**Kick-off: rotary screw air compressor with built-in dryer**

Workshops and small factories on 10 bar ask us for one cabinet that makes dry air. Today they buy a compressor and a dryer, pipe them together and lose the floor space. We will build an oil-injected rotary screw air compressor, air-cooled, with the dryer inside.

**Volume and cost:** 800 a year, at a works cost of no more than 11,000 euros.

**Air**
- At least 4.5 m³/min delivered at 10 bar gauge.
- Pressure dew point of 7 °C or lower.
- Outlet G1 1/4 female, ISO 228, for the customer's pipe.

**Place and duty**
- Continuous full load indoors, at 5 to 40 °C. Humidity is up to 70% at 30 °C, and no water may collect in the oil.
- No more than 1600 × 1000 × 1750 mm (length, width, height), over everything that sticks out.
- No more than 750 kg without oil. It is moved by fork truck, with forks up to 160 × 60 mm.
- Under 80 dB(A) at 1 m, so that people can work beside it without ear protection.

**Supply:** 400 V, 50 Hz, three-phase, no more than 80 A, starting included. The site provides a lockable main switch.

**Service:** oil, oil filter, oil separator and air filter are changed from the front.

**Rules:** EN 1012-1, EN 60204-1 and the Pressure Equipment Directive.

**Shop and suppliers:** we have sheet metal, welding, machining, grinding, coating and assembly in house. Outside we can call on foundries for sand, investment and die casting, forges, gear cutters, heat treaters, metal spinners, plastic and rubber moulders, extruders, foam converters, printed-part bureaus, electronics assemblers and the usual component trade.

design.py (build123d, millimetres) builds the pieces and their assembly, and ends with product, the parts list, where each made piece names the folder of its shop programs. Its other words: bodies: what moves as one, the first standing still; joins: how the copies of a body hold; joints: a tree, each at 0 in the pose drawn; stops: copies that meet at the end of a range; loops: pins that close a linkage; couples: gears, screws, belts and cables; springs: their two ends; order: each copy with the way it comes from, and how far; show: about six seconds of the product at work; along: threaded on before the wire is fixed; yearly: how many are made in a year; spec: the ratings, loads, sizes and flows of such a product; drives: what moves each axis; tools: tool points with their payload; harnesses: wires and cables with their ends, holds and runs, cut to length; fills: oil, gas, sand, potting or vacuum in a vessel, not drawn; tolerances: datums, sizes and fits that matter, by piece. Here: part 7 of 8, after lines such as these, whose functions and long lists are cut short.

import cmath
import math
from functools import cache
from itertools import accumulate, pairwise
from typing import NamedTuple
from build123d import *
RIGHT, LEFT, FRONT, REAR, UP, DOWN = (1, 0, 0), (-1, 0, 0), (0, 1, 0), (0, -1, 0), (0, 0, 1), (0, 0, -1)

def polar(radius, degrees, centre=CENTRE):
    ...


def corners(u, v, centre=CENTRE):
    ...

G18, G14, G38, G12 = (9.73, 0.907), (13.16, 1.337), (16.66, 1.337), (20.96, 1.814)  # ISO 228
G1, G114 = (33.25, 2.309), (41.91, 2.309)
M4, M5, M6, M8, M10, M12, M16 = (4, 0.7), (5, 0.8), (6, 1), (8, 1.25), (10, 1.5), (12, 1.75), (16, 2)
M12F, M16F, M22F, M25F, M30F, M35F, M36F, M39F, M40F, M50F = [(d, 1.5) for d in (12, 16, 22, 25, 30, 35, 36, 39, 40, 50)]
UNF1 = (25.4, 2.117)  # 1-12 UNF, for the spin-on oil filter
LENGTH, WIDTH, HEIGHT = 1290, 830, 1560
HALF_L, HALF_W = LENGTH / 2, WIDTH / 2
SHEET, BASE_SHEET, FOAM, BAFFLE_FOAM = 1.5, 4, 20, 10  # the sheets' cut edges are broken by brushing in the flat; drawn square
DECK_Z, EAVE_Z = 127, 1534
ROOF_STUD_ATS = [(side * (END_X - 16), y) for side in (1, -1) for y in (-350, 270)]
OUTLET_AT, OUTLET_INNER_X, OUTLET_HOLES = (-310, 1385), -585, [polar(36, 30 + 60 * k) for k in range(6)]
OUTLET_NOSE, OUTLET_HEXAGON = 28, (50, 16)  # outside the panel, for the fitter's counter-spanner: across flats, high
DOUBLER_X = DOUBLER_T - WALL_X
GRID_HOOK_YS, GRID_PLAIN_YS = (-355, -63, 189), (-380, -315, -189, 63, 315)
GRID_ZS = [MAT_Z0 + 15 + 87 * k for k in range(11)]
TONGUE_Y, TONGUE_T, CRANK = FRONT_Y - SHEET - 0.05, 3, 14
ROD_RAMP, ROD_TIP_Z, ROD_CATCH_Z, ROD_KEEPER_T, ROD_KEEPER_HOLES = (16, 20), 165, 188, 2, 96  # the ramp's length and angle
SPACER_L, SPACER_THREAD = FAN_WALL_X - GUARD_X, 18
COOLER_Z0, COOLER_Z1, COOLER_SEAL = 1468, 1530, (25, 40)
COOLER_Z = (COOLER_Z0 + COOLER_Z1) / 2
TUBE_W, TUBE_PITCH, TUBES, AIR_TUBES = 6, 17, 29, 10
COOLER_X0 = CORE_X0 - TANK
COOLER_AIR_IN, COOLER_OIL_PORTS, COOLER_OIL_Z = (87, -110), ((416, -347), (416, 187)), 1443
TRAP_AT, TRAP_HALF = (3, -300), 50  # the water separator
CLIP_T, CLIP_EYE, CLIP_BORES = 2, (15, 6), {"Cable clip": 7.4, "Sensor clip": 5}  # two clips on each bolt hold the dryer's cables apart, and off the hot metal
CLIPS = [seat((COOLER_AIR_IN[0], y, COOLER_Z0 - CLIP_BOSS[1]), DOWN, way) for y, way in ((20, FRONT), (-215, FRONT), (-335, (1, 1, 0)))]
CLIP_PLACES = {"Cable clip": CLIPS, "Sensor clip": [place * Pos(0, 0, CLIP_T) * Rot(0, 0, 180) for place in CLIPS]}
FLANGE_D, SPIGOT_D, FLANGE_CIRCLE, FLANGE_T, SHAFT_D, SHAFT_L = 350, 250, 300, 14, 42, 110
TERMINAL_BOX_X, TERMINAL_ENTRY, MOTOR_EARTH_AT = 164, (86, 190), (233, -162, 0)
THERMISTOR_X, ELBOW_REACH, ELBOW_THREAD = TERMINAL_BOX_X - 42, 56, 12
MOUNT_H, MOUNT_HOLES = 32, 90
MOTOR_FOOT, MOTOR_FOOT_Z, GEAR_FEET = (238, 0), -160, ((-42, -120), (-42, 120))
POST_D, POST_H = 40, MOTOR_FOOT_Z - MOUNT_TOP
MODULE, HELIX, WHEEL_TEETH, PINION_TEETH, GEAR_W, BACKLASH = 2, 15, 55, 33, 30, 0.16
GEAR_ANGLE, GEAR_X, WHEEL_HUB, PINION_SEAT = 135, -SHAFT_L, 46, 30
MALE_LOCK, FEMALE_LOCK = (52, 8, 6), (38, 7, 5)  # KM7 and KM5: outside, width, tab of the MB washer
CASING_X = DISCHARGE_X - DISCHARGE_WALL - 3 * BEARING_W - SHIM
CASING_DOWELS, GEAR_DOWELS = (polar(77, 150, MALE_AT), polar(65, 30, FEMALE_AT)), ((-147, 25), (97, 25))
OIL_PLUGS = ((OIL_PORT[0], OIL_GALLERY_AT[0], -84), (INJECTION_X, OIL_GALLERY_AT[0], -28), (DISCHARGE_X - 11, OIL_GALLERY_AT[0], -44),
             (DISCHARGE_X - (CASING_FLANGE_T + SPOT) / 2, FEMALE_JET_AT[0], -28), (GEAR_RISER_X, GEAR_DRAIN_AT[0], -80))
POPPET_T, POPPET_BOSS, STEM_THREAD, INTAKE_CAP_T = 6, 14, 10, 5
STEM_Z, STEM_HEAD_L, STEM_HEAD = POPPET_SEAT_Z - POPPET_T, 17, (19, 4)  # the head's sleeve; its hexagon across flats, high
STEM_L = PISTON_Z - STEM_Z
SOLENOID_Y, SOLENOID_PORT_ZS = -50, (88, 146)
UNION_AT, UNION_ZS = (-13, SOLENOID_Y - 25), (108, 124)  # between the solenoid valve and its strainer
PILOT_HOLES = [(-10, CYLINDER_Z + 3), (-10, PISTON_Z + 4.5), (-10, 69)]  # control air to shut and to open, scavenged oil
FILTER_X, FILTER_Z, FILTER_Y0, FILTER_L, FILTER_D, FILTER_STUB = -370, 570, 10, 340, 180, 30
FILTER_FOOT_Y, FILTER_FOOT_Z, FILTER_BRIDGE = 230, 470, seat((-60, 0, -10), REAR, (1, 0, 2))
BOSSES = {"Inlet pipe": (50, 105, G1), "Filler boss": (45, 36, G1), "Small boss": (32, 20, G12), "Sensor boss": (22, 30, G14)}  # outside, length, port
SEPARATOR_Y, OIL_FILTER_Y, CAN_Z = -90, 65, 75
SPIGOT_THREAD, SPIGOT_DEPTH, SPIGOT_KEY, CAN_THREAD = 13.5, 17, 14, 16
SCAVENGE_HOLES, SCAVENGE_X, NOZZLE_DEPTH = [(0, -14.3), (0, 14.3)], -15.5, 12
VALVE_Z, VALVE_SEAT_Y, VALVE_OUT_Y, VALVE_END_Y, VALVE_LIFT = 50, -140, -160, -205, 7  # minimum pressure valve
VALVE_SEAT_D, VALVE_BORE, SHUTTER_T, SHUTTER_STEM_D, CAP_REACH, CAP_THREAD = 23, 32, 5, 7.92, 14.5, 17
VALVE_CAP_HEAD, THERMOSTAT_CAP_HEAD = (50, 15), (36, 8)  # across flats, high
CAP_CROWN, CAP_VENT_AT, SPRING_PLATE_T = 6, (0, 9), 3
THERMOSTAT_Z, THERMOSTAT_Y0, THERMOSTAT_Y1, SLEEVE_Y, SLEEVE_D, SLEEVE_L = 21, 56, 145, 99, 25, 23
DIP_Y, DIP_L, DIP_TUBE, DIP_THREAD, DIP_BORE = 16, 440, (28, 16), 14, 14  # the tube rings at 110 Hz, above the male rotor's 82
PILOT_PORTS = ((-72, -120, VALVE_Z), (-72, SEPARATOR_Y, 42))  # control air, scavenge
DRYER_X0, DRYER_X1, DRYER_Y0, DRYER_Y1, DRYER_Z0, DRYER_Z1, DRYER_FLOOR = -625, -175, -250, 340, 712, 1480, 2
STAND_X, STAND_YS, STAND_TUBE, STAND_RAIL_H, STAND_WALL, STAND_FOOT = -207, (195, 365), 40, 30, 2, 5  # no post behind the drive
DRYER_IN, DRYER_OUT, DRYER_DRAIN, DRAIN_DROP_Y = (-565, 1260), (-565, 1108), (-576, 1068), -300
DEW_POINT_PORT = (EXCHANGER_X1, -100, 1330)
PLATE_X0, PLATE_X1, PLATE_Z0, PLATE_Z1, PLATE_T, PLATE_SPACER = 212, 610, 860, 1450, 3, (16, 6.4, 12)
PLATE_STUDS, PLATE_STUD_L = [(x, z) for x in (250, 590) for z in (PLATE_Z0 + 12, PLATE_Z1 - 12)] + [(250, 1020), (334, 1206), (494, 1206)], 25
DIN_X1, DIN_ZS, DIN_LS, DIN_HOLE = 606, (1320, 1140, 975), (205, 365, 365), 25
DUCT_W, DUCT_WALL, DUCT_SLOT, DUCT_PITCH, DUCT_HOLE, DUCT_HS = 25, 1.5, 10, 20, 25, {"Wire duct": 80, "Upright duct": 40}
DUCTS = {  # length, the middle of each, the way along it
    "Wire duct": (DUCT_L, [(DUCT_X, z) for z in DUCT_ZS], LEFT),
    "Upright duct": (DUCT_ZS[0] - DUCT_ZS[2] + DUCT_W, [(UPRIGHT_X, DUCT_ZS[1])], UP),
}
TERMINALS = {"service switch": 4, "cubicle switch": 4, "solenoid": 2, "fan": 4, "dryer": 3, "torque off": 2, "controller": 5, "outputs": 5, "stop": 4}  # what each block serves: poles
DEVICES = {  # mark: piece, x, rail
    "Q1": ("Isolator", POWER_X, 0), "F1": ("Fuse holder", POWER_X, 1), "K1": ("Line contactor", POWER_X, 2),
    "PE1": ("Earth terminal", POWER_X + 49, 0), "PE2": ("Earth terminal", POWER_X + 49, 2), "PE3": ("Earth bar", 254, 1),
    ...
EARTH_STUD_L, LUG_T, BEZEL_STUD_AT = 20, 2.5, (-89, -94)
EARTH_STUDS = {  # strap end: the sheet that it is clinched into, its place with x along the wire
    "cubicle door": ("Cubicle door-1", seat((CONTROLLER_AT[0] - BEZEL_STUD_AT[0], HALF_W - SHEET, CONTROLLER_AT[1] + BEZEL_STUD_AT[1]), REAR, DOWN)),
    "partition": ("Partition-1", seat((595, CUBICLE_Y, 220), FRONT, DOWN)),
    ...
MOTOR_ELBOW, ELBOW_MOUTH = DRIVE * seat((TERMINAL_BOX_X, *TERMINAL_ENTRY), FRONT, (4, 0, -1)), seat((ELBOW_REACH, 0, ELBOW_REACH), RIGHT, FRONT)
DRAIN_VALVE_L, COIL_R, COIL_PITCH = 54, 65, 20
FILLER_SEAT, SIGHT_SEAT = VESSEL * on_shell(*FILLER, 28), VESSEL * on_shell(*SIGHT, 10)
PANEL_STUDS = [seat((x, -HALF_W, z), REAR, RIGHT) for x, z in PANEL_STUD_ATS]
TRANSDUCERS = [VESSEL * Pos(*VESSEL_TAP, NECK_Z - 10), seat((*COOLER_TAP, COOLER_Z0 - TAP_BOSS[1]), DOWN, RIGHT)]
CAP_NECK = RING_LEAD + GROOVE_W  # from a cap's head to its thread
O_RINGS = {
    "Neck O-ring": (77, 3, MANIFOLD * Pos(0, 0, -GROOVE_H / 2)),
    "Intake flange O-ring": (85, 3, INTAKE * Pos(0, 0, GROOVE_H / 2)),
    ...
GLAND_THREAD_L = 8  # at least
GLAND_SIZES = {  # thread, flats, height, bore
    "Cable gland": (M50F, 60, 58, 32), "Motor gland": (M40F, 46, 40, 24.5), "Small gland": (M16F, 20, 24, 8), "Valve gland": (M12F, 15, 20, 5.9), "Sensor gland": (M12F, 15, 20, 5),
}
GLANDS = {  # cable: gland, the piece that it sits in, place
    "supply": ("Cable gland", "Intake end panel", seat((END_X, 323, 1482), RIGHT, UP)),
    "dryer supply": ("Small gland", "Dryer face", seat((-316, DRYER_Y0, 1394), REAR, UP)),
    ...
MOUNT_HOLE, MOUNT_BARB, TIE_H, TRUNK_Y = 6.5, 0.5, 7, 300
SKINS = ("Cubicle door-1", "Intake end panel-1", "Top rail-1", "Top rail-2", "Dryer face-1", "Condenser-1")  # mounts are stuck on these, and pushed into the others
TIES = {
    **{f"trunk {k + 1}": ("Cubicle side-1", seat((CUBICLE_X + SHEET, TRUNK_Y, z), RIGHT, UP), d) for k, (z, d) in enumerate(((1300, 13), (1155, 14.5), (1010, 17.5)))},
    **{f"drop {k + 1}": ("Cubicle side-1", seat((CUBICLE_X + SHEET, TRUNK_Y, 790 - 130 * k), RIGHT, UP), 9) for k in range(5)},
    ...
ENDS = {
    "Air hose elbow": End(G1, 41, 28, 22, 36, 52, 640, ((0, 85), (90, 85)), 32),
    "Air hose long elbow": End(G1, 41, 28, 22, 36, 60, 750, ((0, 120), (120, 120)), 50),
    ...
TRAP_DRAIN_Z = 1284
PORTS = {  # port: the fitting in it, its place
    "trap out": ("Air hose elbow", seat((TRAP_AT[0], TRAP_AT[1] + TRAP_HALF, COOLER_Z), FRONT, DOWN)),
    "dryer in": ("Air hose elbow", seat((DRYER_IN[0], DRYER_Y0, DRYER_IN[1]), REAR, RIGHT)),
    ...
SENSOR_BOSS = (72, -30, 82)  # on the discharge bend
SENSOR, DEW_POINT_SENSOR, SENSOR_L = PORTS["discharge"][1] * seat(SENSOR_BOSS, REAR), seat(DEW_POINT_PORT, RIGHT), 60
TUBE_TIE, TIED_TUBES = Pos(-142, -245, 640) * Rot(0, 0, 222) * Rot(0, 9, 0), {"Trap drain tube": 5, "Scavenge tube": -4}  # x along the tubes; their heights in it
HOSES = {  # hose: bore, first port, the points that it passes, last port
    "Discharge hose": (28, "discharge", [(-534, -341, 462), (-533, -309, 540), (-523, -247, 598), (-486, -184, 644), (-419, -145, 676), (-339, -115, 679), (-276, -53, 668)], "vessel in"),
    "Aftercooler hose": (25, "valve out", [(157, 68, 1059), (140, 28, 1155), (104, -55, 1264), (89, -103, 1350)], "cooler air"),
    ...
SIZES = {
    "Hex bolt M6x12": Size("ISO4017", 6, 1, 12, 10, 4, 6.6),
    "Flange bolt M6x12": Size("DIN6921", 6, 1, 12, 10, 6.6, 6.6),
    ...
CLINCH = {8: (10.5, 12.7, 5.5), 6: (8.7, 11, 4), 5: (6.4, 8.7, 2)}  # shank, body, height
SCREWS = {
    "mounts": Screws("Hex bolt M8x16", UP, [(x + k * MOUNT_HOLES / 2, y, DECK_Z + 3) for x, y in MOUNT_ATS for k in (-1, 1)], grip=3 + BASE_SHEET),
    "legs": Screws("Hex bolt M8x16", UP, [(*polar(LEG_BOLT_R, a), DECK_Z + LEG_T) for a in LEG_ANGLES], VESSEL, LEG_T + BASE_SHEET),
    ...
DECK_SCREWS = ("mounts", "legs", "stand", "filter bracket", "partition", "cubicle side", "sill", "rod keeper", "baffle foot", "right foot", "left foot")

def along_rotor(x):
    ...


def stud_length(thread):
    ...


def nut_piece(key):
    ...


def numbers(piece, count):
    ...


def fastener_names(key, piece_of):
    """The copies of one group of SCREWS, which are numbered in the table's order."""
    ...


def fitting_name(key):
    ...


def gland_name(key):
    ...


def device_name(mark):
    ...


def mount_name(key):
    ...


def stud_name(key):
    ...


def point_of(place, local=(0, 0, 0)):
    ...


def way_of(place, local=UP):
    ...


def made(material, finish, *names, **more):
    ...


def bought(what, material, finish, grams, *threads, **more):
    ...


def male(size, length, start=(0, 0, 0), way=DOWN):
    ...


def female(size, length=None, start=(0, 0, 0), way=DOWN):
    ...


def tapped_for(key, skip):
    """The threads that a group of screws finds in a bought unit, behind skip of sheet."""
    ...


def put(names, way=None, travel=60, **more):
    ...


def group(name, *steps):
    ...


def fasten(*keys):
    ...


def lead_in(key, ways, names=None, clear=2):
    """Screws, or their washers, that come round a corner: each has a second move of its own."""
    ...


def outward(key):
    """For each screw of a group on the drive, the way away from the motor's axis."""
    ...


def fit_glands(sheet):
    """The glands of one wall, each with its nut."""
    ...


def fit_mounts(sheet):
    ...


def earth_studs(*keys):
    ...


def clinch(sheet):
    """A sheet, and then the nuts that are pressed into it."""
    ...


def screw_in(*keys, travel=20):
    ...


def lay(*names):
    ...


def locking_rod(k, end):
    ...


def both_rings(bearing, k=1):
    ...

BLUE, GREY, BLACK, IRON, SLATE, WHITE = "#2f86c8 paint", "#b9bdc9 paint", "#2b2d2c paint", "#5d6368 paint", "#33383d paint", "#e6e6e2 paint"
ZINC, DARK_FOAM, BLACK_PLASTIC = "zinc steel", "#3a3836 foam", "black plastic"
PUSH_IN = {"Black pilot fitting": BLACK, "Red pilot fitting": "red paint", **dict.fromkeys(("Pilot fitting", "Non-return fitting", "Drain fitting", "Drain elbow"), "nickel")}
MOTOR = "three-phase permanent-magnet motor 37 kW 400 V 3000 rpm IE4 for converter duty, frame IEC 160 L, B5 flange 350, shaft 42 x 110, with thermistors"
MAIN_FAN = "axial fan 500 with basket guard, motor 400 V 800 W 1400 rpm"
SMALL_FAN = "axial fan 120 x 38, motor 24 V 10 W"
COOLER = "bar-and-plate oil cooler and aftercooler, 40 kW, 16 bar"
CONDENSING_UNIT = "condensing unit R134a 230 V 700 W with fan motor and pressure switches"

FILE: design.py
AIR_FILTER = "dry air filter, 6 m3/min"
SOLENOID = "5/2 load solenoid valve 24 V 8 W"
PANEL_FASTENER = "captive quarter-turn panel fastener 6, slotted, with rubber spring washer, grip 3 to 3.6"
HINGE, LATCH, STOP_BUTTON, BALL_VALVE = "surface hinge 40 x 50", "quarter-turn latch, double bit, with rod cam", "emergency stop button 22, mushroom 40", "ball valve G1/2 with wing lever"
BEARINGS = {"Male roller": ("cylindrical roller bearing NU207", 2, 300), "Female roller": ("cylindrical roller bearing NU305", 2, 240),
            "Male thrust": ("angular contact ball bearing 7207", 2, 280), "Female thrust": ("angular contact ball bearing 7305", 2, 230)}  # each thrust pair is matched, face to face
CLINCHED = {
    "Base-1": DECK_SCREWS,
    "Intake end panel-1": ["right rails", "right frame leaves", "fan box rear"],
    "Outlet end panel-1": ["left rails", "left frame leaves"],
    "Cubicle door-1": ["right door leaves"],
    "Service door-1": ["left door leaves"],
    "Partition-1": ["converter"],
    "Mounting plate-1": ["transformer"],
    "Dryer floor-1": ["dryer rail", "dryer ledge", "condenser"],
}
FINS = numbers("Cooler fin", TUBES - 1)
UPRIGHTS = numbers("Grid hook upright", len(GRID_HOOK_YS)) + numbers("Grid upright", len(GRID_PLAIN_YS))
STUD_JOINTS = [f"panel stud {k + 1}" for k in range(len(PANEL_STUDS))]
GRID_BARS = numbers("Grid bar", len(GRID_ZS))
RAILS = ["Short DIN rail-1", *numbers("DIN rail", 2)]
WIRE_DUCTS = [copy for name, (_, middles, _) in DUCTS.items() for copy in numbers(name, len(middles))]
DUCT_COVERS = [name.replace("-", " cover-") for name in WIRE_DUCTS]
ISOLATOR = "switch-disconnector with lockable knob, 3 poles, 400 V 100 A"

PIECES = {
    **made("mild steel S235", BLACK, "Base", "Base stiffener", "Filter bracket"),
    **made("steel DC01", GREY, "Intake end panel", "Outlet end panel", "Roof", "Cubicle door", "Top rail", "Dryer ledge"),
    **made("steel DC01", BLUE, "Rear panel", "Service door", "Dryer hood", "Dryer side"),
    **made("steel DC01", "#d9dce2 paint", "Partition", "Cubicle side", "Cubicle sill", "Latch keeper", "Dryer face", "Dryer back"),
    **made("galvanised steel DX51D", ZINC, "Baffle", "Fan box", "Fan ring", "Mounting plate", "Dryer floor", "Duct hood", "Duct floor"),
    **made("foam", DARK_FOAM, "Baffle foam", "Rear foam", "End foam", "Door foam", "Roof foam", "Cooler seal", "Intake mat"),
    **made("mild steel S235", ZINC, "Grid upright", "Grid hook upright", "Grid bar", "Wheel washer", "Pinion washer", "Intake cap"),
    **made("mild steel S235", BLUE, "Stand foot", "Stand post", "Stand rail"),
    **made("aluminium 6061-T6", "aluminium", "Fan spacer", threads=[female(M8, SPACER_THREAD, way=UP), female(M8, SPACER_THREAD, (0, 0, SPACER_L))]),
    **made("free-cutting steel 11SMnPb30", ZINC, "Outlet socket", threads=[female(G114, start=(0, 0, OUTLET_NOSE)), female(G1, start=(0, 0, DOUBLER_X - OUTLET_INNER_X), way=UP)]),
    **made("free-cutting steel 11SMnPb30", ZINC, "Motor post", threads=[male(M10, 14), male(M12, 18, (0, 0, POST_H), UP)]),
    **made("ABS V0", BLACK_PLASTIC, "Controller bezel", "Controller back"),
    **made("FR4", "green plastic", "Controller board"),
    **made("cast iron", IRON, "Gear housing", "Discharge casing", "End cover", "Rotor housing"),
    **made("case-hardening steel 16MnCr5", "steel", "Gear wheel", "Pinion", "Seal sleeve"),
    **made("brass C360", "brass", "Gear jet"),
    **made("alloy steel 42CrMo4", "steel", "Male rotor", threads=[male(M35F, MALE_LOCK[1] + 3, (0, 0, along_rotor(CASING_X))), female(M10, 18, (0, 0, along_rotor(GEAR_X + GEAR_W - 0.5)))]),
    **made("alloy steel 42CrMo4", "steel", "Female rotor", threads=[male(M25F, FEMALE_LOCK[1] + 3, (0, 0, along_rotor(CASING_X)))]),
    **made("steel C45", "steel", "Male shim", "Female shim", "Bearing spacer"),
    **made("aluminium A356", "#45423f paint", "Intake body"),
    **made("brass C360", "brass", "Intake poppet"),
    **made("stainless steel 303", "steel", "Intake stem", threads=[male(M8, STEM_THREAD), male(M8, STEM_THREAD, (0, 0, STEM_L), UP)]),
    **made("bronze CuSn12", "bronze", "Intake guide"),
    **made("brass C360", "brass", "Intake piston", threads=[female(M8, 10, (0, 0, 10))]),
    **made("spring steel", "steel", "Intake spring", "Valve spring", "Check spring", "Thermostat spring"),
    **made("pressure vessel steel P355", SLATE, "Vessel shell", "Vessel top head", "Vessel bottom head", "Vessel neck"),
    **{name: made("pressure vessel steel P355", SLATE, name, threads=[female(size)])[name] for name, (_, _, size) in BOSSES.items()},
    **made("mild steel S235", SLATE, "Vessel leg"),
    **made("mild steel S235", "steel", "Vessel shroud"),
    **made("aluminium A356", "aluminium", "Manifold", threads=[
        female(M36F, SPIGOT_THREAD, (0, SEPARATOR_Y, CAN_Z)), female(UNF1, SPIGOT_THREAD, (0, OIL_FILTER_Y, CAN_Z)), female(M22F, DIP_THREAD + 2.5, (0, DIP_Y, 0), UP),
        female(M36F, CAP_THREAD, (0, VALVE_END_Y, VALVE_Z), FRONT), female(M30F, CAP_THREAD, (0, THERMOSTAT_Y1, THERMOSTAT_Z), REAR),
        female(M6, 9, Vector(PILOT_PORTS[1]) + (NOZZLE_DEPTH, 0, 0), RIGHT)]),
    **made("mild steel S235", "steel", "Dip tube", threads=[male(M22F, DIP_THREAD)]),
    **made("free-cutting steel 11SMnPb30", "steel", "Separator spigot", threads=[male(M36F, SPIGOT_DEPTH - 6, (0, 0, SPIGOT_DEPTH)), male(M39F, CAN_THREAD, (0, 0, SPIGOT_DEPTH), UP)]),
    **made("free-cutting steel 11SMnPb30", "steel", "Filter spigot", threads=[male(UNF1, SPIGOT_DEPTH + 9, (0, 0, 7), UP)]),
    **made("brass C360", "brass", "Scavenge nozzle", threads=[male(M6, 7)]),
    **made("brass C360", "brass", "Valve piston", "Spring plate"),
    **made("stainless steel 303", "steel", "Check shutter"),
    **made("brass C360", "brass", "Valve cap", threads=[male(M36F, CAP_REACH - CAP_NECK, (0, 0, -CAP_NECK)), female(M6, CAP_CROWN, (0, 0, VALVE_CAP_HEAD[1]))]),
    **made("brass C360", "brass", "Thermostat cap", threads=[male(M30F, CAP_REACH - CAP_NECK, (0, 0, -CAP_NECK))]),
    **made("copper", "copper", "Riser pipe", "Hot gas pipe", "Bypass pipe", "Liquid pipe", "Suction pipe"),
    **made("steel C45", "steel", "Male spacer"),
    **made("brass C360", "brass", "Stem head", threads=[female(M8, STEM_THREAD + 2, (0, 0, -STEM_HEAD_L), UP)]),
    **made("spring steel", "steel", "Poppet spring"),
    **made("steel DC01", BLUE, "Dryer hatch"),
    **made("mild steel S235", GREY, "Outlet doubler"),
    **made("steel DC01", GREY, "Door stiffener"),
    **made("steel DC01", BLUE, "Blue door stiffener", folder="door_stiffener"),
    **made("structural steel S355", ZINC, "Locking rod"),
    **made("galvanised steel DX51D", ZINC, "Rod keeper"),
    **made("foam", DARK_FOAM, "Rail plug", "Duct collar", "Exhaust collar"),
    **made("rubber FKM", "black rubber", "Poppet seal", "Shutter seal"),
    "Motor": bought(MOTOR, "aluminium A380", "#3d92d4 paint", 135000, female(M12, 22, (*MOTOR_FOOT, MOTOR_FOOT_Z), UP), female(M40F, 16, (TERMINAL_BOX_X, *TERMINAL_ENTRY), REAR),
                    female(M12F, 16, (THERMISTOR_X, *TERMINAL_ENTRY), REAR), *tapped_for("motor earth", 0)),
    "Gland elbow": bought("elbow adapter M40 x 1.5 for a cable gland", "zinc", "nickel", 420, male(M40F, ELBOW_THREAD), female(M40F, ELBOW_THREAD, ELBOW_MOUTH.position, LEFT)),
    "Motor cowl": bought(MOTOR, "PA6-GF30", "#2a2827 plastic", 1000),
    "Motor shaft": bought(MOTOR, "steel C45", "steel", 39000, female(M16, 39.5, (0, 0, 0.5 - SHAFT_L), UP)),
    "Rubber mount": bought("bell mount 64 x 32, M10, 1.5 kN", "mild steel S235", ZINC, 260, female(M10, 20, (0, 0, MOUNT_H))),
    "Shaft seal": bought("shaft seal 50 x 72 x 8, PTFE lip", "rubber FKM", "black rubber", 35),
    "Wheel key": bought("parallel key DIN 6885 A 12 x 8 x 40", "steel C45", "steel", 28),
    "Pinion key": bought("parallel key DIN 6885 A 8 x 7 x 28", "steel C45", "steel", 12),
    **{f"{name} {part}": bought(what, "bearing steel 100Cr6", "steel", grams * share) for name, (what, _, grams) in BEARINGS.items() for part, share in (("inner", 0.25), ("outer", 0.75))},
    "Male locknut": bought("locknut KM7", "steel C45", "steel", 55, female(M35F, 8, way=UP)),
    "Female locknut": bought("locknut KM5", "steel C45", "steel", 28, female(M25F, 7, way=UP)),
    "Male lock washer": bought("lock washer MB7", "steel DC01", "steel", 10),
    "Female lock washer": bought("lock washer MB5", "steel DC01", "steel", 6),
    "Adjusting screw": {"bought": "ISO4026 M6x16", "finish": ZINC},
    "Adjusting nut": {"bought": "ISO4035 M6"},
    "Circlip": bought("circlip DIN 471 25 x 1.2", "spring steel", "blackened steel", 2, flexible=True),
    "Bearing retainer": bought("wide washer 6.4 x 25 x 1.5", "mild steel S235", ZINC, 5),
    "Dowel": {"bought": "ISO2338 8x24"},
    "Oil plug": bought("screw plug DIN 908 G1/8", "mild steel S235", ZINC, 7, male(G18, 8)),
    **{name: bought(SOLENOID, "aluminium 6061-T6", BLACK_PLASTIC, grams, female(G18, start=(0, UNION_AT[1], z), way=LEFT))
       for name, grams, z in zip(("Solenoid valve", "Solenoid strainer"), (320, 50), SOLENOID_PORT_ZS)},
    "Solenoid union": bought(SOLENOID, "brass C360", "brass", 80),
    "Temperature sensor": bought("temperature sensor Pt1000, G1/4", "stainless steel 304", "steel", 70, male(G14, 11)),
    "Air filter housing": bought(AIR_FILTER, "PP-GF30", BLACK_PLASTIC, 900, *[female(M8, 14, (x - FILTER_X, y - FILTER_Y0, FILTER_FOOT_Z - FILTER_Z), UP) for x, y, _ in SCREWS["filter"].points]),
    "Air filter element": bought(AIR_FILTER, "card", "#e3cf8e plastic", 650),
    "Air filter cover": bought(AIR_FILTER, "PP-GF30", BLACK_PLASTIC, 220),
    "Intake hose": bought("offset intake hose 66", "rubber NBR", "black rubber", 190),
    "Corrugated hose": bought("corrugated air hose 50", "rubber PU", "black rubber", 280),
    "Large hose clip": bought("worm drive hose clip 70-90", "stainless steel 304", "steel", 35),
    "Small hose clip": bought("worm drive hose clip 50-70", "stainless steel 304", "steel", 30),
    "Filler plug": bought("filler plug G1 with relief groove", "mild steel S235", ZINC, 260, male(G1, 16)),
    "Sight glass": bought("oil sight glass G1/2, 16 bar", "brass C360", "brass", 70, male(G12, 12)),
    "Drain valve": bought(BALL_VALVE, "brass CW617N", "nickel", 190, male(G12, 12), female(G12, start=(0, 0, DRAIN_VALVE_L))),
    "Drain cap": bought("blanking cap G1/4", "brass C360", "nickel", 28, female(G14)),
    "Drain lever": bought(BALL_VALVE, "aluminium A380", "red paint", 20),
    **{name: {"bought": f"ORING {inside}x{cord}", "material": "rubber FKM"} for name, (inside, cord, *_) in O_RINGS.items()},
    "Pressure transducer": bought("pressure transducer 16 bar, G1/4, 24 V, 4 to 20 mA, M12 socket", "stainless steel 304", "steel", 70, male(G14, 11)),
    "Oil separator": bought("spin-on air-oil separator 136 x 302, M39 x 1.5", "steel DC01", WHITE, 2100, female(M39F, 18, way=UP)),
    "Oil filter": bought("spin-on oil filter 93 x 210, 1-12 UNF", "steel DC01", WHITE, 850, female(UNF1, 18, way=UP)),
    "Thermostat element": bought("wax thermostat element 75 to 90 C with sleeve 25", "brass C360", "brass", 55),
    "Safety valve": bought("safety valve G1/2, 11.5 bar", "brass C360", "brass", 200, male(G12, 12)),
    **{name: bought(f"crimp hose fitting, {name.lower()}, for {end.hose} outside", "mild steel S235", ZINC, end.grams, male(end.thread, stud_length(end.thread)),
                    *[female(G14, start=SENSOR_BOSS, way=FRONT)] * (name == "Discharge bend")) for name, end in ENDS.items() if name not in PUSH_IN},
    **{name: bought(f"all-metal push-in fitting with FKM seal, 16 bar, 150 C, {name.lower()}, for {end.hose} outside", "brass C360", PUSH_IN[name], end.grams, male(end.thread, stud_length(end.thread)))
       for name, end in ENDS.items() if name in PUSH_IN},
    "Discharge hose": bought("wire-helix hot oil hose DN28, 14 bar, 125 C", "rubber NBR", "#2f86c8 rubber", 1200),
    **{name: bought(f"tight-bend hose SAE 100R4 DN25, 17 bar, 125 C, {name.lower()}", "rubber NBR", "#2e2c2d rubber", 750) for name in ("Aftercooler hose", "Dryer hose", "Outlet hose")},
    **{name: bought(f"tight-bend hose SAE 100R4 DN19, 21 bar, 125 C, {name.lower()}", "rubber NBR", "#2f7fbd rubber", 650) for name in ("Cool oil hose", "Hot oil hose")},
    "Injection hose": bought("hydraulic hose EN 854 1TE DN12, 16 bar, 100 C", "rubber NBR", "#22303f rubber", 550),
    "Oil drain hose": bought("clear braided PU hose 16 x 10, 16 bar", "TPU", "#d5d9e0 plastic", 95),
    **{name: bought(f"PU hose {HOSES[name][0] + 2} x {HOSES[name][0]}, {name.lower()}", "TPU", "#d5d9e0 plastic", 40) for name in HOSES if name.endswith("drain tube")},
    **{name: bought(f"PTFE hose 8 x 5, 14 bar at 120 C, {name.lower()}", "PTFE", "#d5d9e0 plastic", 42, flexible=True) for name in ("Control tube", "Scavenge tube")},
    "Tube tie": bought("cable tie 2.5 x 100", "PA6", BLACK_PLASTIC, 0.3, flexible=True),
    "Drain socket": bought("hexagon socket G1/4", "brass C360", "nickel", 28, female(G14, 20, way=UP)),
    "Cooler": bought(COOLER, "aluminium 3003-H14", "#4a4946 paint", 14000, female(G1, start=(*COOLER_AIR_IN, COOLER_Z0), way=UP), female(G1, start=(COOLER_X0, TRAP_AT[1], COOLER_Z), way=RIGHT),
                     female(G14, start=TRANSDUCERS[1].position, way=UP), *[female(G12, start=(*at, COOLER_OIL_Z), way=UP) for at in COOLER_OIL_PORTS],
                     *tapped_for("cooler rear", SHEET), *tapped_for("cooler front", SHEET), *tapped_for("cable clips", 2 * CLIP_T)),
    "Cooler fin": bought(COOLER, "aluminium 3003-H14", "#4a4946 paint", 110),
    "Water separator": bought("cyclone water separator G1 with float drain, 16 bar", "aluminium A380", BLUE, 1700, female(G1, start=(TRAP_HALF, 0, 0), way=LEFT),
                              female(G1, start=(0, TRAP_HALF, 0), way=REAR), female(G14, start=(0, 0, TRAP_DRAIN_Z - COOLER_Z), way=UP)),
    "Double nipple": bought("double nipple G1", "mild steel S235", ZINC, 180, male(G1, 16), male(G1, 16, (0, 0, COOLER_X0 - TRAP_AT[0] - TRAP_HALF), UP)),
    "Fan guard": bought(MAIN_FAN, "mild steel S235", BLACK, 1900),
    "Fan motor": bought(MAIN_FAN, "aluminium A380", BLACK, 4800),
    "Fan impeller": bought(MAIN_FAN, "aluminium A380", "#3a3b3e paint", 4400),
    "Cubicle fan frame": bought(SMALL_FAN, "PBT-GF30", BLACK_PLASTIC, 200),
    "Cubicle fan rotor": bought(SMALL_FAN, "PBT-GF30", BLACK_PLASTIC, 100),
    "Louvre": bought("filter louvre 250 x 250, IP54", "ABS", "#2b2d30 plastic", 380),
    **{name: bought(f"cable gland M{size[0]} x 1.5", "PA6", "#cfc8c2 plastic", grams, male(size, max(high // 4, GLAND_THREAD_L))) for (name, (size, _, high, _)), grams in zip(GLAND_SIZES.items(), (110, 75, 9, 5, 5))},
    **{f"{name} nut": bought(f"gland locknut M{size[0]} x 1.5", "PA6", "#cfc8c2 plastic", grams, female(size, 5, way=UP)) for (name, (size, *_)), grams in zip(GLAND_SIZES.items(), (7, 5, 1, 0.6, 0.6))},
    # the motor's glands grip its cable's screen all round, and bond it to terminal box and partition
    "Motor gland": bought("EMC cable gland M40 x 1.5", "brass C360", "nickel", 190, male(M40F, 10)),
    "Motor gland nut": bought("EMC locknut M40 x 1.5 with cutting teeth", "brass C360", "nickel", 24, female(M40F, 5, way=UP)),
    "Blanking plug": bought("blanking plug 22", "rubber NBR", "black rubber", 2),
    "Panel pin": bought("self-clinching ball stud 8 x 16, knurled shank", "mild steel S235", BLUE, 4),
    "Pin bush": bought("push-in panel bush 6 x 11", "rubber NBR", "black rubber", 1.3),
    "Stud collar": bought(PANEL_FASTENER, "mild steel S235", ZINC, 0.7),
    "Stud washer": bought(PANEL_FASTENER, "rubber NBR", "black rubber", 0.2),
    "Panel stud": bought(PANEL_FASTENER, "mild steel S235", ZINC, 4),
    "Door switch": bought("coded magnetic door interlock switch 24 V 0.4 A", "PBT-GF30", "red plastic", 30),
    "Door magnet": bought("coded magnet for a door interlock", "PBT-GF30", "red plastic", 25),
    "Hinge frame leaf": bought(HINGE, "zinc", BLACK, 45),
    "Hinge door leaf": bought(HINGE, "zinc", BLACK, 40),
    "Latch housing": bought(LATCH, "zinc", BLACK, 45, male(M22F, 18)),
    "Latch cam": bought(LATCH, "mild steel S235", ZINC, 52, *[female(M5, TONGUE_T, (*at, TONGUE_Y - HALF_W)) for at in corners(CRANK, CRANK)[:2]]),
    "Rod pin": bought("slotted shoulder screw M5 for a locking rod, shoulder 7 x 4.4, with locking patch", "steel C45", ZINC, 4, male(M5, 4)),
    "Rod guide": bought("guide for a flat locking rod 16 x 4", "PA6-GF30", BLACK_PLASTIC, 5),
    "Latch nut": bought("latch nut M22 x 1.5", "mild steel S235", ZINC, 10, female(M22F, 5, way=UP)),
    "Controller keypad": bought("membrane keypad 183 x 150, six keys", "PET", "#7d8b99 plastic", 30),
    "Controller display": bought("graphic display 128 x 64, 3.3 V", "glass", "#b4c2b0 plastic", 35),
    "Stop plate": bought("emergency stop backing plate 85", "PC", "yellow plastic", 6),
    "Stop housing": bought(STOP_BUTTON, "PA6", BLACK_PLASTIC, 20, male(M22F, 16)),
    "Stop button": bought(STOP_BUTTON, "PA6", "red plastic", 20),
    "Stop contacts": bought("contact block with fixing nut, two break contacts 24 V 6 A", "PA6", BLACK_PLASTIC, 45, female(M22F, 16.5, (0, 0, -SHEET))),
    "Heat exchanger": bought("insulated dryer exchanger 5 m3/min with expansion orifice and float drain, 16 bar", "aluminium 3003-H14", "white plastic", 9000,
                             *[female(size, start=(x, DRYER_Y0, z), way=FRONT) for (x, z), size in ((DRYER_IN, G1), (DRYER_OUT, G1), (DRYER_DRAIN, G14))], *tapped_for("exchanger", SHEET),
                             female(G14, start=DEW_POINT_PORT, way=LEFT)),
    "Condenser": bought(CONDENSING_UNIT, "copper", "#3c3e42 paint", 7500),
    "Dryer fan motor": bought(CONDENSING_UNIT, "mild steel S235", BLACK, 1900),
    "Dryer fan": bought(CONDENSING_UNIT, "aluminium 5052-H32", "aluminium", 200),
    "Dryer fan guard": bought(CONDENSING_UNIT, "mild steel S235", BLACK, 280),
    "Pressure switch": bought(CONDENSING_UNIT, "brass C360", "brass", 45),
    "Refrigerant compressor": bought(CONDENSING_UNIT, "mild steel S235", BLACK, 17000),
    "Charging valve": bought("Schrader access valve 1/4 SAE with cap, copper tail 6", "brass C360", "brass", 25),
    "Bypass valve": bought("hot gas bypass valve R134a with tee", "brass CW617N", "brass", 450),
    "Filter drier": bought("refrigerant filter-drier 8 to 6", "copper", "copper", 180),
    "Short DIN rail": bought(f"top-hat rail 35 x 7.5 x {DIN_LS[0]}", "galvanised steel DX51D", ZINC, 85),
    "DIN rail": bought(f"top-hat rail 35 x 7.5 x {DIN_LS[1]}", "galvanised steel DX51D", ZINC, 125),
    **{name: bought(f"slotted wire duct {DUCT_W} x {DUCT_HS[name]} x {length}", "PVC", "#8b9094 plastic", round(0.15 * length)) for name, (length, *_) in DUCTS.items()},
    **{f"{name} cover": bought(f"wire duct cover {DUCT_W}, {length - 4} long", "PVC", "#8b9094 plastic", round(0.07 * length)) for name, (length, *_) in DUCTS.items()},
    **{name: bought(f"push-in cable tie mount with arrowhead, for a {MOUNT_HOLE} hole in {sheet} sheet", "PA6", BLACK_PLASTIC, 1.1) for name, sheet in (("Tie mount", SHEET), ("Plate tie mount", PLATE_T), ("Deck tie mount", BASE_SHEET))},
    "Adhesive mount": bought("self-adhesive cable tie mount 19 x 19", "PA6", BLACK_PLASTIC, 1.2),
    **{name: bought(f"P-clip DIN 3016 for {d:.0f}, silicone cushion, 200 C", "mild steel S235", ZINC, 6) for name, d in CLIP_BORES.items()},
    "Earth stud": {"bought": f"STUD M6x{EARTH_STUD_L}"},
    "Painted earth stud": {"bought": f"STUD M6x{EARTH_STUD_L}", "finish": BLUE},  # coated with its door, the thread masked
    "Earth washer": bought("conical spring washer DIN 6796 for M6", "spring steel", ZINC, 1.4),
    "Earth nut": {"bought": "ISO7040 M6"},
    "Door seal": bought("self-adhesive lip seal strip 12 x 25", "rubber NBR", "black rubber", 380),
    "Isolator": bought(ISOLATOR, "PA6", "#c9cbcc plastic", 430),
    "Isolator knob": bought(ISOLATOR, "PA6", "red plastic", 20),
    "Fuse holder": bought("fuse holder NH000, 3 poles, with fuses 400 V 80 A", "PA6", "#c9cbcc plastic", 850),
    "Secondary breaker": bought("circuit breaker, 1 pole, 230 V 4 A, curve D", "PA6", "#c9cbcc plastic", 115),
    "Safety relay": bought("safety relay, two channels, 24 V 2 W", "PA6", "yellow plastic", 250),
    "Earth terminal": bought("rail earth terminal 35 mm2, three conductors", "PA6", "#86b83c plastic", 110),
    "Earth bar": bought("rail earth terminal block 4 mm2, eight conductors on one bar, screw foot", "PA6", "#86b83c plastic", 75),
    "End stop": bought("rail end stop", "PA6", "#9a9da0 plastic", 9),
    "Primary breaker": bought("circuit breaker, 2 poles, 400 V 10 A, curve D", "PA6", "#c9cbcc plastic", 230),
    "Control breaker": bought("circuit breaker, 2 poles, 400 V 4 A, curve C", "PA6", "#c9cbcc plastic", 230),
    "Line contactor": bought("contactor 400 V 80 A, coil 24 V", "PA6", "#55595e plastic", 1500),
    "Small contactor": bought("contactor 400 V 9 A, coil 24 V", "PA6", "#55595e plastic", 350),
    "Fan breaker": bought("motor circuit breaker 400 V 1.6 to 2.5 A", "PA6", "#55595e plastic", 300),
    "Power supply": bought("power supply 400 V to 24 V 60 W", "PC", "#c9cbcc plastic", 300),
    **{f"Terminal block {n}": bought(f"rail terminal block 4 mm2, {n} poles, 400 V 32 A", "PA6", "#9a9da0 plastic", 10 * n) for n in TERMINALS.values()},
    "Transformer": bought("transformer 400 V to 230 V 1000 VA", "mild steel S235", "#55504a paint", 12500),
    "Converter": bought("frequency converter 400 V 37 kW 73 A for permanent-magnet motors, with safe torque off", "aluminium A380", "#c3cbcb plastic", 23000),
    "Washer M16": {"bought": "ISO7089 M16"},
    "Roof stud": {"bought": "STUD M6x12", "finish": GREY},
    **dict.fromkeys(("Roof nut", "Plate nut"), bought("serrated flange nut DIN 6923 M6", "mild steel S235", ZINC, 3.4, female(M6, 6, way=UP))),
    "Plate stud": {"bought": f"STUD M6x{PLATE_STUD_L}"},
    "Plate spacer": bought("steel spacer sleeve 6.4 x 16 x 12", "mild steel S235", ZINC, 16),
    "Flange bolt M6x12": bought("serrated flange bolt DIN 6921 M6 x 12, 8.8", "steel C45", ZINC, 7, male(M6, 12)),
    **{name: {"bought": f"{size.standard} {name.split()[-1]}"} for name, size in SIZES.items() if size.standard != "DIN6921"},
    **{f"Clinch nut M{d}": {"bought": f"CLINCH M{d}"} for d in (5, 6)},
    "Clinch nut M8": bought("self-clinching nut M8, hardened", "steel C45", ZINC, 3.5, female(M8, 6.4, (0, 0, CLINCH[8][2]))),
}

JOINS = [
    *[[nut, sheet, "press"] for sheet, keys in CLINCHED.items() for key in keys for nut in fastener_names(key, nut_piece)],
    *[[name, "Roof-1", "press"] for name in numbers("Roof stud", 4)], *[[name, "Rear panel-1", "press"] for name in numbers("Stud collar", 3) + numbers("Panel pin", 2)],
    *[[name, "Partition-1", "press"] for name in numbers("Plate stud", len(PLATE_STUDS))],
    ["Pin bush-1", "Intake end panel-1", "press"], ["Pin bush-2", "Outlet end panel-1", "press"], ["Blanking plug-1", "Dryer face-1", "press"],
    *[[fin, "Cooler-1", "braze"] for fin in FINS],
    ["Poppet seal-1", "Intake poppet-1", "overmould"], ["Shutter seal-1", "Check shutter-1", "overmould"],
    # MIG welds
    *[[name, "Base-1", "weld"] for name in numbers("Base stiffener", 2)],
    *[[f"Stand post-{k}", other, "weld"] for k in (1, 2) for other in (f"Stand foot-{k}", "Stand rail-1")],
    *[[name, "Vessel shell-1", "weld"] for name in ("Vessel top head-1", "Vessel bottom head-1", "Inlet pipe-1", "Filler boss-1", "Small boss-1", *numbers("Vessel leg", 3))],
    *[[name, "Vessel top head-1", "weld"] for name in ("Vessel neck-1", "Sensor boss-1", "Vessel shroud-1")], ["Small boss-2", "Vessel bottom head-1", "weld"], ["Fan ring-1", "Fan box-1", "weld"],
    # spot and cross-wire welds
    ["Cubicle side-1", "Partition-1", "weld"], ["Latch keeper-1", "Cubicle side-1", "weld"], ["Dryer ledge-1", "Outlet end panel-1", "weld"], ["Duct floor-1", "Duct hood-1", "weld"],
    ["Outlet doubler-1", "Outlet end panel-1", "weld"], ["Door stiffener-1", "Cubicle door-1", "weld"], *[[name, "Service door-1", "weld"] for name in numbers("Blue door stiffener", 2)],
    *[[bar, upright, "weld"] for bar in GRID_BARS for upright in UPRIGHTS],
    *[[upright, "Intake end panel-1", "snap"] for upright in UPRIGHTS[:len(GRID_HOOK_YS)]],  # ramps, which let go at a pull of 90 N
    *[[f"{foam}-1", f"{sheet}-1", "glue"] for foam, sheet in (("Baffle foam", "Baffle"), ("Rear foam", "Rear panel"), ("End foam", "Outlet end panel"),
                                                              ("Duct collar", "Rear panel"), ("Exhaust collar", "Outlet end panel"), ("Rail plug", "Cubicle side"),
                                                              ("Door foam", "Service door"), ("Roof foam", "Roof"), ("Controller keypad", "Controller bezel"), ("Controller display", "Controller bezel"))],
    *[[name, "Roof-1", "glue"] for name in numbers("Cooler seal", 2)], ["Door magnet-1", "Cubicle door-1", "glue"], ["Door magnet-2", "Service door-1", "glue"],
    *[[name, "Gear housing-1", "press"] for name in ("Shaft seal-1", "Dowel-3", "Dowel-4")], ["Intake guide-1", "Intake body-1", "press"], ["Circlip-1", "Female rotor-1", "snap"],
    *[[name, "Rotor housing-1", "press"] for name in ("Dowel-1", "Dowel-2", "Male roller outer-1", "Female roller outer-1")],
    *[[name, "Discharge casing-1", "press"] for name in ("Male roller outer-2", "Female roller outer-2")],
    *[[f"{name} inner-{k + 1}", f"{name.split()[0]} rotor-1", "press"] for name, (_, count, _) in BEARINGS.items() for k in range(count)],
    # the tubes are gripped by their fittings' collets, and the air hoses are pushed onto their stubs under the clips
    *[[f"{name}-1", fitting_name(key), "press" if name.endswith("tube") else "crimp"] for name, (_, first, _, last) in HOSES.items() for key in (first, last)],
    *[[clip, "Intake hose-1", "clamp"] for clip in numbers("Large hose clip", 2)], ["Small hose clip-1", "Corrugated hose-1", "clamp"], *[["Tube tie-1", f"{name}-1", "tie"] for name in TIED_TUBES],
    ["Intake hose-1", "Intake body-1", "press"], ["Intake hose-1", "Air filter housing-1", "press"], ["Corrugated hose-1", "Air filter housing-1", "press"],
    # the refrigerant pipes are brazed by torch
    *[[pipe, end, "solder"] for pipe, *ends in (
        ("Riser pipe-1", "Refrigerant compressor-1", "Bypass valve-1"), ("Riser pipe-2", "Condenser-1", "Filter drier-1"), ("Hot gas pipe-1", "Bypass valve-1", "Condenser-1"),
        ("Bypass pipe-1", "Bypass valve-1", "Heat exchanger-1"), ("Liquid pipe-1", "Filter drier-1", "Heat exchanger-1"), ("Suction pipe-1", "Refrigerant compressor-1", "Heat exchanger-1"),
        ("Charging valve-1", "Refrigerant compressor-1")) for end in ends],
    *[[device_name(mark), RAILS[rail], "snap"] for mark, (_, _, rail) in DEVICES.items()], *[[cover, duct, "snap"] for cover, duct in zip(DUCT_COVERS, WIRE_DUCTS)],
    *[[mount_name(key), host, "glue" if host in SKINS else "snap"] for key, (host, *_) in TIES.items()], ["Door seal-1", "Cubicle door-1", "glue"],
    *[[stud_name(key), host, "press"] for key, (host, _) in EARTH_STUDS.items()],
]

AIREND_STEPS = [
    put("Rotor housing-1"), put(numbers("Dowel", 2), LEFT, 20),
    group("rotors", put("Male rotor-1"), put("Female rotor-1", FRONT, 40)), put("@rotors", LEFT, 260),
    put("Discharge casing-1", LEFT, 100), *fasten("casing"), put(numbers("Oil plug", len(OIL_PLUGS)), DOWN, 15), put("Gear jet-1", RIGHT, 10), *fasten("gear jet"),
    put(both_rings("Male roller"), RIGHT), put(both_rings("Female roller"), RIGHT), put(["Circlip-1", "Bearing retainer-1"], RIGHT, 15), *fasten("retainer"),
    put(both_rings("Male roller", 2), LEFT, 70), put(both_rings("Female roller", 2), LEFT, 70), put(["Male shim-1", "Female shim-1"], LEFT, 70), put(["Male spacer-1", "Bearing spacer-1"], LEFT, 70),
    put(both_rings("Male thrust"), LEFT), put(both_rings("Male thrust", 2), LEFT), put(both_rings("Female thrust"), LEFT), put(both_rings("Female thrust", 2), LEFT),
    put(["Male lock washer-1", "Female lock washer-1"], LEFT, 30), put(["Male locknut-1", "Female locknut-1"], LEFT, 30), put("End cover-1", LEFT, 30), *fasten("cover"),
    put("Pinion key-1", FRONT, 10), put("Pinion-1", RIGHT, 45), put("Pinion washer-1", RIGHT, 10), *fasten("pinion"),
]
INTAKE_STEPS = [
    put("Intake body-1"), put("Intake guide-1", UP), put("Intake flange O-ring-1", DOWN, 10),
    group("poppet", put("Stem head-1"), put("Intake stem-1", UP, 15), put("Poppet spring-1", UP, 150),
          group("disc", put("Intake poppet-1"), put("Poppet seal-1", UP, 20)), put("@disc", UP, 130)),
    put("@poppet", DOWN, 160), put("Intake spring-1", UP),
    group("intake piston", put("Intake piston-1"), put("Intake piston O-ring-1", UP, 10)), put("@intake piston", UP),
    put("Intake cap O-ring-1", UP, 10), put("Intake cap-1", UP, 10), *fasten("intake cap"),
    group("solenoid", put(["Solenoid valve-1", "Solenoid union-1", "Solenoid strainer-1"]), put(numbers("Solenoid O-ring", len(PILOT_HOLES)), FRONT, 10)),
    put("@solenoid", REAR, 20), *fasten("solenoid", "solenoid foot"), *screw_in("control to", "scavenge to"),
]
DRIVE_STEPS = [
    put(["Motor-1", "Motor cowl-1", "Motor shaft-1"]), group("sleeve", put("Seal sleeve-1"), put("Sleeve O-ring-1", RIGHT, 20)), put("@sleeve", LEFT, 120), put("Gear housing-1", LEFT, 130),
    *lead_in("motor", outward("motor"), numbers("Washer M16", 4)), *lead_in("motor", outward("motor")), put("Shaft seal-1", LEFT, 80), *fasten("motor earth"),
    put("Gland elbow-1", FRONT, 20), *[put(gland_name(key), way_of(GLANDS[key][2]), 20) for key in ("motor", "motor thermistor")],
    put("Wheel key-1", (0, *polar(1, GEAR_ANGLE)), 15), put("Gear wheel-1", LEFT, 70), put("Wheel washer-1", LEFT, 20), *fasten("wheel"),
    group("airend", *AIREND_STEPS), put("@airend", path=[[0, *polar(5, GEAR_ANGLE)], [-70, 0, 0]]),
    *[put(f"Dowel-{k + 3}", path=[[-36, 0, 0], [0, y, 0]]) for k, (y, _) in enumerate(GEAR_DOWELS)], *lead_in("airend", outward("airend"), clear=10),
    group("intake valve", *INTAKE_STEPS), put("@intake valve", UP, 30), *fasten("intake"),
    put("Motor post-1", DOWN, 30), put(numbers("Rubber mount", 3), DOWN, 30), *fasten("gear feet"),
    *screw_in("injection", "discharge"), put("Temperature sensor-1", way_of(SENSOR), 30),
]

VESSEL_STEPS = [
    put("Vessel shell-1"), put("Inlet pipe-1", LEFT, 110), put("Filler boss-1", way_of(FILLER_SEAT), 20), put("Small boss-1", way_of(SIGHT_SEAT), 20),
    group("top head", put("Vessel top head-1"), put(["Vessel neck-1", "Sensor boss-1"], UP), put("Vessel shroud-1", DOWN)), put("@top head", UP, 200),
    put("Vessel bottom head-1", DOWN), put("Small boss-2", DOWN), put(numbers("Vessel leg", 3), DOWN, 150),
    put("Filler plug-1", way_of(FILLER_SEAT), 20), put("Sight glass-1", way_of(SIGHT_SEAT), 20), put(["Drain valve-1", "Drain lever-1"], DOWN, 20), *screw_in("vessel in", "oil drain"),
    *lay("Oil drain hose"), *[put(name, way_of(PORTS["oil drain end"][1], DOWN), 20) for name in ("Oil drain end-1", "Drain cap-1")],
]
MANIFOLD_STEPS = [
    put("Manifold-1"), put("Dip tube-1", DOWN, 20), put(["Separator spigot-1", "Filter spigot-1"], UP, 20), put("Scavenge nozzle-1", LEFT, 30),
    group("shutter", put("Check shutter-1"), put("Shutter seal-1", FRONT, 10)), put("@shutter", REAR, 80), put("Check spring-1", REAR, 80),
    group("valve piston", put("Valve piston-1"), put("Valve piston O-ring-1", REAR, 20)), put("@valve piston", REAR, 80), put("Valve spring-1", REAR, 80), put("Spring plate-1", REAR, 20),
    group("valve cap", put("Valve cap-1"), put("Valve cap O-ring-1", FRONT, 20)), put("@valve cap", REAR, 50), put("Adjusting screw-1", REAR, 20), put("Adjusting nut-1", REAR, 20),
    put("Thermostat spring-1", FRONT, 90), put("Thermostat element-1", FRONT),
    group("thermostat cap", put("Thermostat cap-1"), put("Thermostat cap O-ring-1", REAR, 20)), put("@thermostat cap", FRONT, 20),
]
DRYER_STEPS = [
    *clinch("Dryer floor-1"), put(["Condenser-1", "Dryer fan motor-1", "Dryer fan-1", "Dryer fan guard-1", *numbers("Pressure switch", 2), "Refrigerant compressor-1"], UP), *fasten("condenser"), *fit_mounts("Condenser-1"),
    put("Dryer face-1", REAR), *fasten("dryer face"), *fit_glands("Dryer face"), *fit_mounts("Dryer face-1"), put("Blanking plug-1", REAR, 10), put("Heat exchanger-1", FRONT, 20), *fasten("exchanger"),
    put("Temperature sensor-2", RIGHT, 30), put(numbers("Riser pipe", 2), UP, 20), put(["Charging valve-1", "Bypass valve-1", "Filter drier-1"], UP, 20), put(["Hot gas pipe-1", "Bypass pipe-1", "Liquid pipe-1", "Suction pipe-1"], UP, 20),
    put("Dryer back-1", FRONT), *fasten("dryer back"), put("Dryer hood-1", UP, 780), put("Dryer side-1", LEFT, 20), *fasten("right hood", "left hood", "hood lip"),
    put("Dryer hatch-1", FRONT), *fasten("hatch", "hatch side"),
    group("duct", put("Duct hood-1"), put("Duct floor-1", DOWN, 30)), put("@duct", REAR, 20), *fasten("duct"), *screw_in("dryer in", "dryer out", "dryer drain"),
]
CUBICLE_DOOR_STEPS = [
    *clinch("Cubicle door-1"), put("Door stiffener-1", REAR, 30), *earth_studs("cubicle door"), *fit_mounts("Cubicle door-1"),
    put(["Cubicle fan frame-1", "Cubicle fan rotor-1"], REAR, 30), *fasten("cubicle fan"), put(numbers("Louvre", 2), FRONT, 20), *fasten("louvres"),
    group("controller", put("Controller bezel-1"), put("Controller keypad-1", FRONT, 10), put("Controller display-1", REAR, 20), put("Controller board-1", REAR, 20), *fasten("board")),
    put("@controller", FRONT, 30), put("Controller back-1", REAR, 30), *fasten("controller"),
    put("Stop plate-1", FRONT, 10), put(["Stop housing-1", "Stop button-1"], FRONT, 30), put("Stop contacts-1", REAR, 30),
    put("Latch housing-1", FRONT, 30), put("Latch nut-1", REAR, 30), put("Latch cam-1", REAR, 30), put("Door magnet-1", REAR, 30), put("Door seal-1", REAR, 30), *locking_rod(1, "right"),
]
SERVICE_DOOR_STEPS = [
    *clinch("Service door-1"), put(numbers("Blue door stiffener", 2), REAR, 30), *earth_studs("service door"),
    put("Latch housing-2", FRONT, 30), put("Latch nut-2", REAR, 30), put("Door foam-1", REAR, 30), put("Latch cam-2", REAR, 30), put("Door magnet-2", REAR, 30), *locking_rod(2, "left"),
]
ORDER = [
    put("Base-1"), *[put(fastener_names(key, nut_piece), path=[[0, 0, -40], [LENGTH, 0, 0]]) for key in DECK_SCREWS],
    put(numbers("Base stiffener", 2), DOWN, 40), *earth_studs("cubicle deck", "service deck", "main"), *fit_mounts("Base-1"),
    group("drive", *DRIVE_STEPS), put("@drive", UP, 100), *fasten("mounts"),
    put("Filter bracket-1", UP), *fasten("filter bracket"), put(["Air filter housing-1", "Air filter element-1", "Air filter cover-1"], UP), *fasten("filter"),
    put("Large hose clip-1", FRONT, 25), put("Large hose clip-2", REAR, 25), *lay("Intake hose"), put("Small hose clip-1", RIGHT, 30),
    group("vessel", *VESSEL_STEPS), put("@vessel", UP, 100), *fasten("legs"),
    group("stand", put("Stand rail-1"), put(numbers("Stand post", 2), DOWN, 20), put(numbers("Stand foot", 2), DOWN, 20)),
    put("@stand", path=[[0, 0, 20], [-12, 0, 0], [0, 0, 600]]), *fasten("stand"),
    group("baffle", put("Baffle-1"), put("Baffle foam-1", (1, 0, 1), 40)), put("@baffle", RIGHT, 120), *fasten("baffle foot"), put("Corrugated hose-1", RIGHT, 640),
    put("Neck O-ring-1", UP, 10), group("manifold", *MANIFOLD_STEPS), put("@manifold", UP, 500), *fasten("manifold"), put("Pressure transducer-1", UP, 20), put("Safety valve-1", RIGHT, 50),
    *screw_in("valve out", "oil back", "oil hot", "oil out", "control from", "scavenge from"), put(["Oil separator-1", "Oil filter-1"], UP, 30),
    group("cubicle", *clinch("Partition-1"), put(numbers("Plate stud", len(PLATE_STUDS)), REAR, 30), put("Cubicle side-1", FRONT), put(["Latch keeper-1", "Rail plug-1"], LEFT, 20), *earth_studs("partition"),
          *fit_glands("Partition"), *fit_glands("Cubicle side"), *fit_mounts("Partition-1"), *fit_mounts("Cubicle side-1")),
    put("@cubicle", path=[[0, 0, 20], [0, 260, 0]]), *fasten("partition", "cubicle side", "baffle edge"),
    group("fan", put("Fan box-1"), put("Fan ring-1", LEFT, 20), put(numbers("Fan spacer", 4), LEFT, 70), *fasten("fan spacers"),
          put(["Fan guard-1", "Fan motor-1", "Fan impeller-1"], LEFT, 80), *fasten("fan guard")),
    put("@fan", REAR, 620), *fasten("fan box front"),
    group("intake end", *clinch("Intake end panel-1"), *fit_glands("Intake end panel"), *fit_mounts("Intake end panel-1"), put("Pin bush-1", FRONT, 40)),
    put("@intake end", RIGHT), *lead_in("right foot", [(-40, 0, 0)] * 3), *fasten("fan box rear"),
    group("outlet end", *clinch("Outlet end panel-1"), put("Dryer ledge-1", RIGHT), put("Outlet doubler-1", path=[[10, 0, 0], [0, 40, -50], [40, 0, 0]]), put("Pin bush-2", FRONT, 40)),
    put("@outlet end", LEFT), *lead_in("left foot", [(40, 0, 0)] * 3), put(["End foam-1", "Exhaust collar-1"], RIGHT, 20),
    group("cooler", put(["Cooler-1", *FINS]), put("Double nipple-1", LEFT, 20), put("Water separator-1", LEFT, 20), put("Pressure transducer-2", DOWN, 20),
          *[put(numbers(name, len(CLIPS)), DOWN, 14) for name in CLIP_PLACES], *fasten("cable clips"), *screw_in("trap out", "trap drain", "cooler air", "cooler oil out", "cooler oil in")),
    put("@cooler", UP, 320), *fasten("cooler front"),
    group("dryer", *DRYER_STEPS), put("@dryer", path=[[10, 0, 0], [0, 0, 60], [8, 0, 0], [0, -780, 0]]), *lead_in("dryer rail", [(35, 0, 0), (-45, 0, 0)], clear=STAND_RAIL_H), *fasten("dryer ledge"),
    group("rear rail", put("Top rail-1"), *fit_mounts("Top rail-1")), put("@rear rail", REAR),
    group("front rail", put("Top rail-2"), *fit_mounts("Top rail-2"), put(numbers("Door switch", 2), DOWN, 10), *fasten("interlocks")), put("@front rail", FRONT),
    *lead_in("right rails", [(0, 18, 0), (0, -18, 0)]), *lead_in("left rails", [(0, 18, 0), (0, -18, 0)]), *fasten("cooler rear"),
    put("Outlet socket-1", RIGHT, 80), *fasten("outlet"), *screw_in("outlet"), *screw_in("dryer drain out", "trap drain out", travel=60), put(numbers("Drain socket", 2), LEFT, 20),
    *lay(*[name for name in HOSES if name != "Oil drain hose"]), put("Tube tie-1", in_place="tied"),
    put(["Cubicle sill-1", "Rod keeper-1"], FRONT, 40), *[step for key in ("sill", "rod keeper") for step in lead_in(key, [(0, 60, 0)] * 2, clear=ROD_CATCH_Z - DECK_Z)],
    group("switchgear", *clinch("Mounting plate-1"), put(RAILS, FRONT, 10), *fasten("din rails"), put(WIRE_DUCTS, FRONT, 10), *fasten("wire ducts"), *fit_mounts("Mounting plate-1"),
          put(["Isolator-1", "Isolator knob-1"], FRONT, 50), *[put(device_name(mark), FRONT, 130) for mark in DEVICES if mark != "Q1"],
          put("Transformer-1", FRONT, 120), *fasten("transformer"), put(DUCT_COVERS, FRONT, 90)),
    put(numbers("Plate spacer", len(PLATE_STUDS)), FRONT, 30), put("@switchgear", FRONT, 200), put(numbers("Plate nut", len(PLATE_STUDS)), FRONT, 15), put("Converter-1", FRONT, 200), *fasten("converter"),
    group("roof", put("Roof-1"), put(numbers("Roof stud", 4), UP, 15), put(["Roof foam-1", *numbers("Cooler seal", 2)], DOWN, 40)), put("@roof", UP),
    *[put(nut, path=[[0, 0, -12], [math.copysign(22, -x), 0, 0], [0, 0, -58]]) for nut, (x, _) in zip(numbers("Roof nut", 4), ROOF_STUD_ATS)],
    group("cubicle door", *CUBICLE_DOOR_STEPS, put(["Hinge frame leaf-1", "Hinge door leaf-1", "Hinge frame leaf-2", "Hinge door leaf-2"], RIGHT, 20), *fasten("right door leaves")),
    put("@cubicle door", path=[[18, 0, 0], [0, 80, 0]]), *fasten("right frame leaves"),
    group("service door", *SERVICE_DOOR_STEPS, put(["Hinge frame leaf-3", "Hinge door leaf-3", "Hinge frame leaf-4", "Hinge door leaf-4"], LEFT, 20), *fasten("left door leaves")),
    put("@service door", path=[[-18, 0, 0], [0, 80, 0]]), *fasten("left frame leaves"),
    group("rear panel", put("Rear panel-1"), put(numbers("Panel pin", 2), FRONT, 15), put("Rear foam-1", FRONT, 40), put("Duct collar-1", FRONT, 40)), put("@rear panel", REAR),
    *[put([f"Stud collar-{k + 1}", f"Stud washer-{k + 1}", f"Panel stud-{k + 1}"], REAR, 15, turn={"at": point_of(place), "axis": REAR, "angle": 90}) for k, place in enumerate(PANEL_STUDS)],
    group("grid", put(GRID_BARS[0]), put(UPRIGHTS, LEFT, 20), put(GRID_BARS[1:], RIGHT, 20), put("Intake mat-1", LEFT, 40)), put("@grid", RIGHT, 40),
]
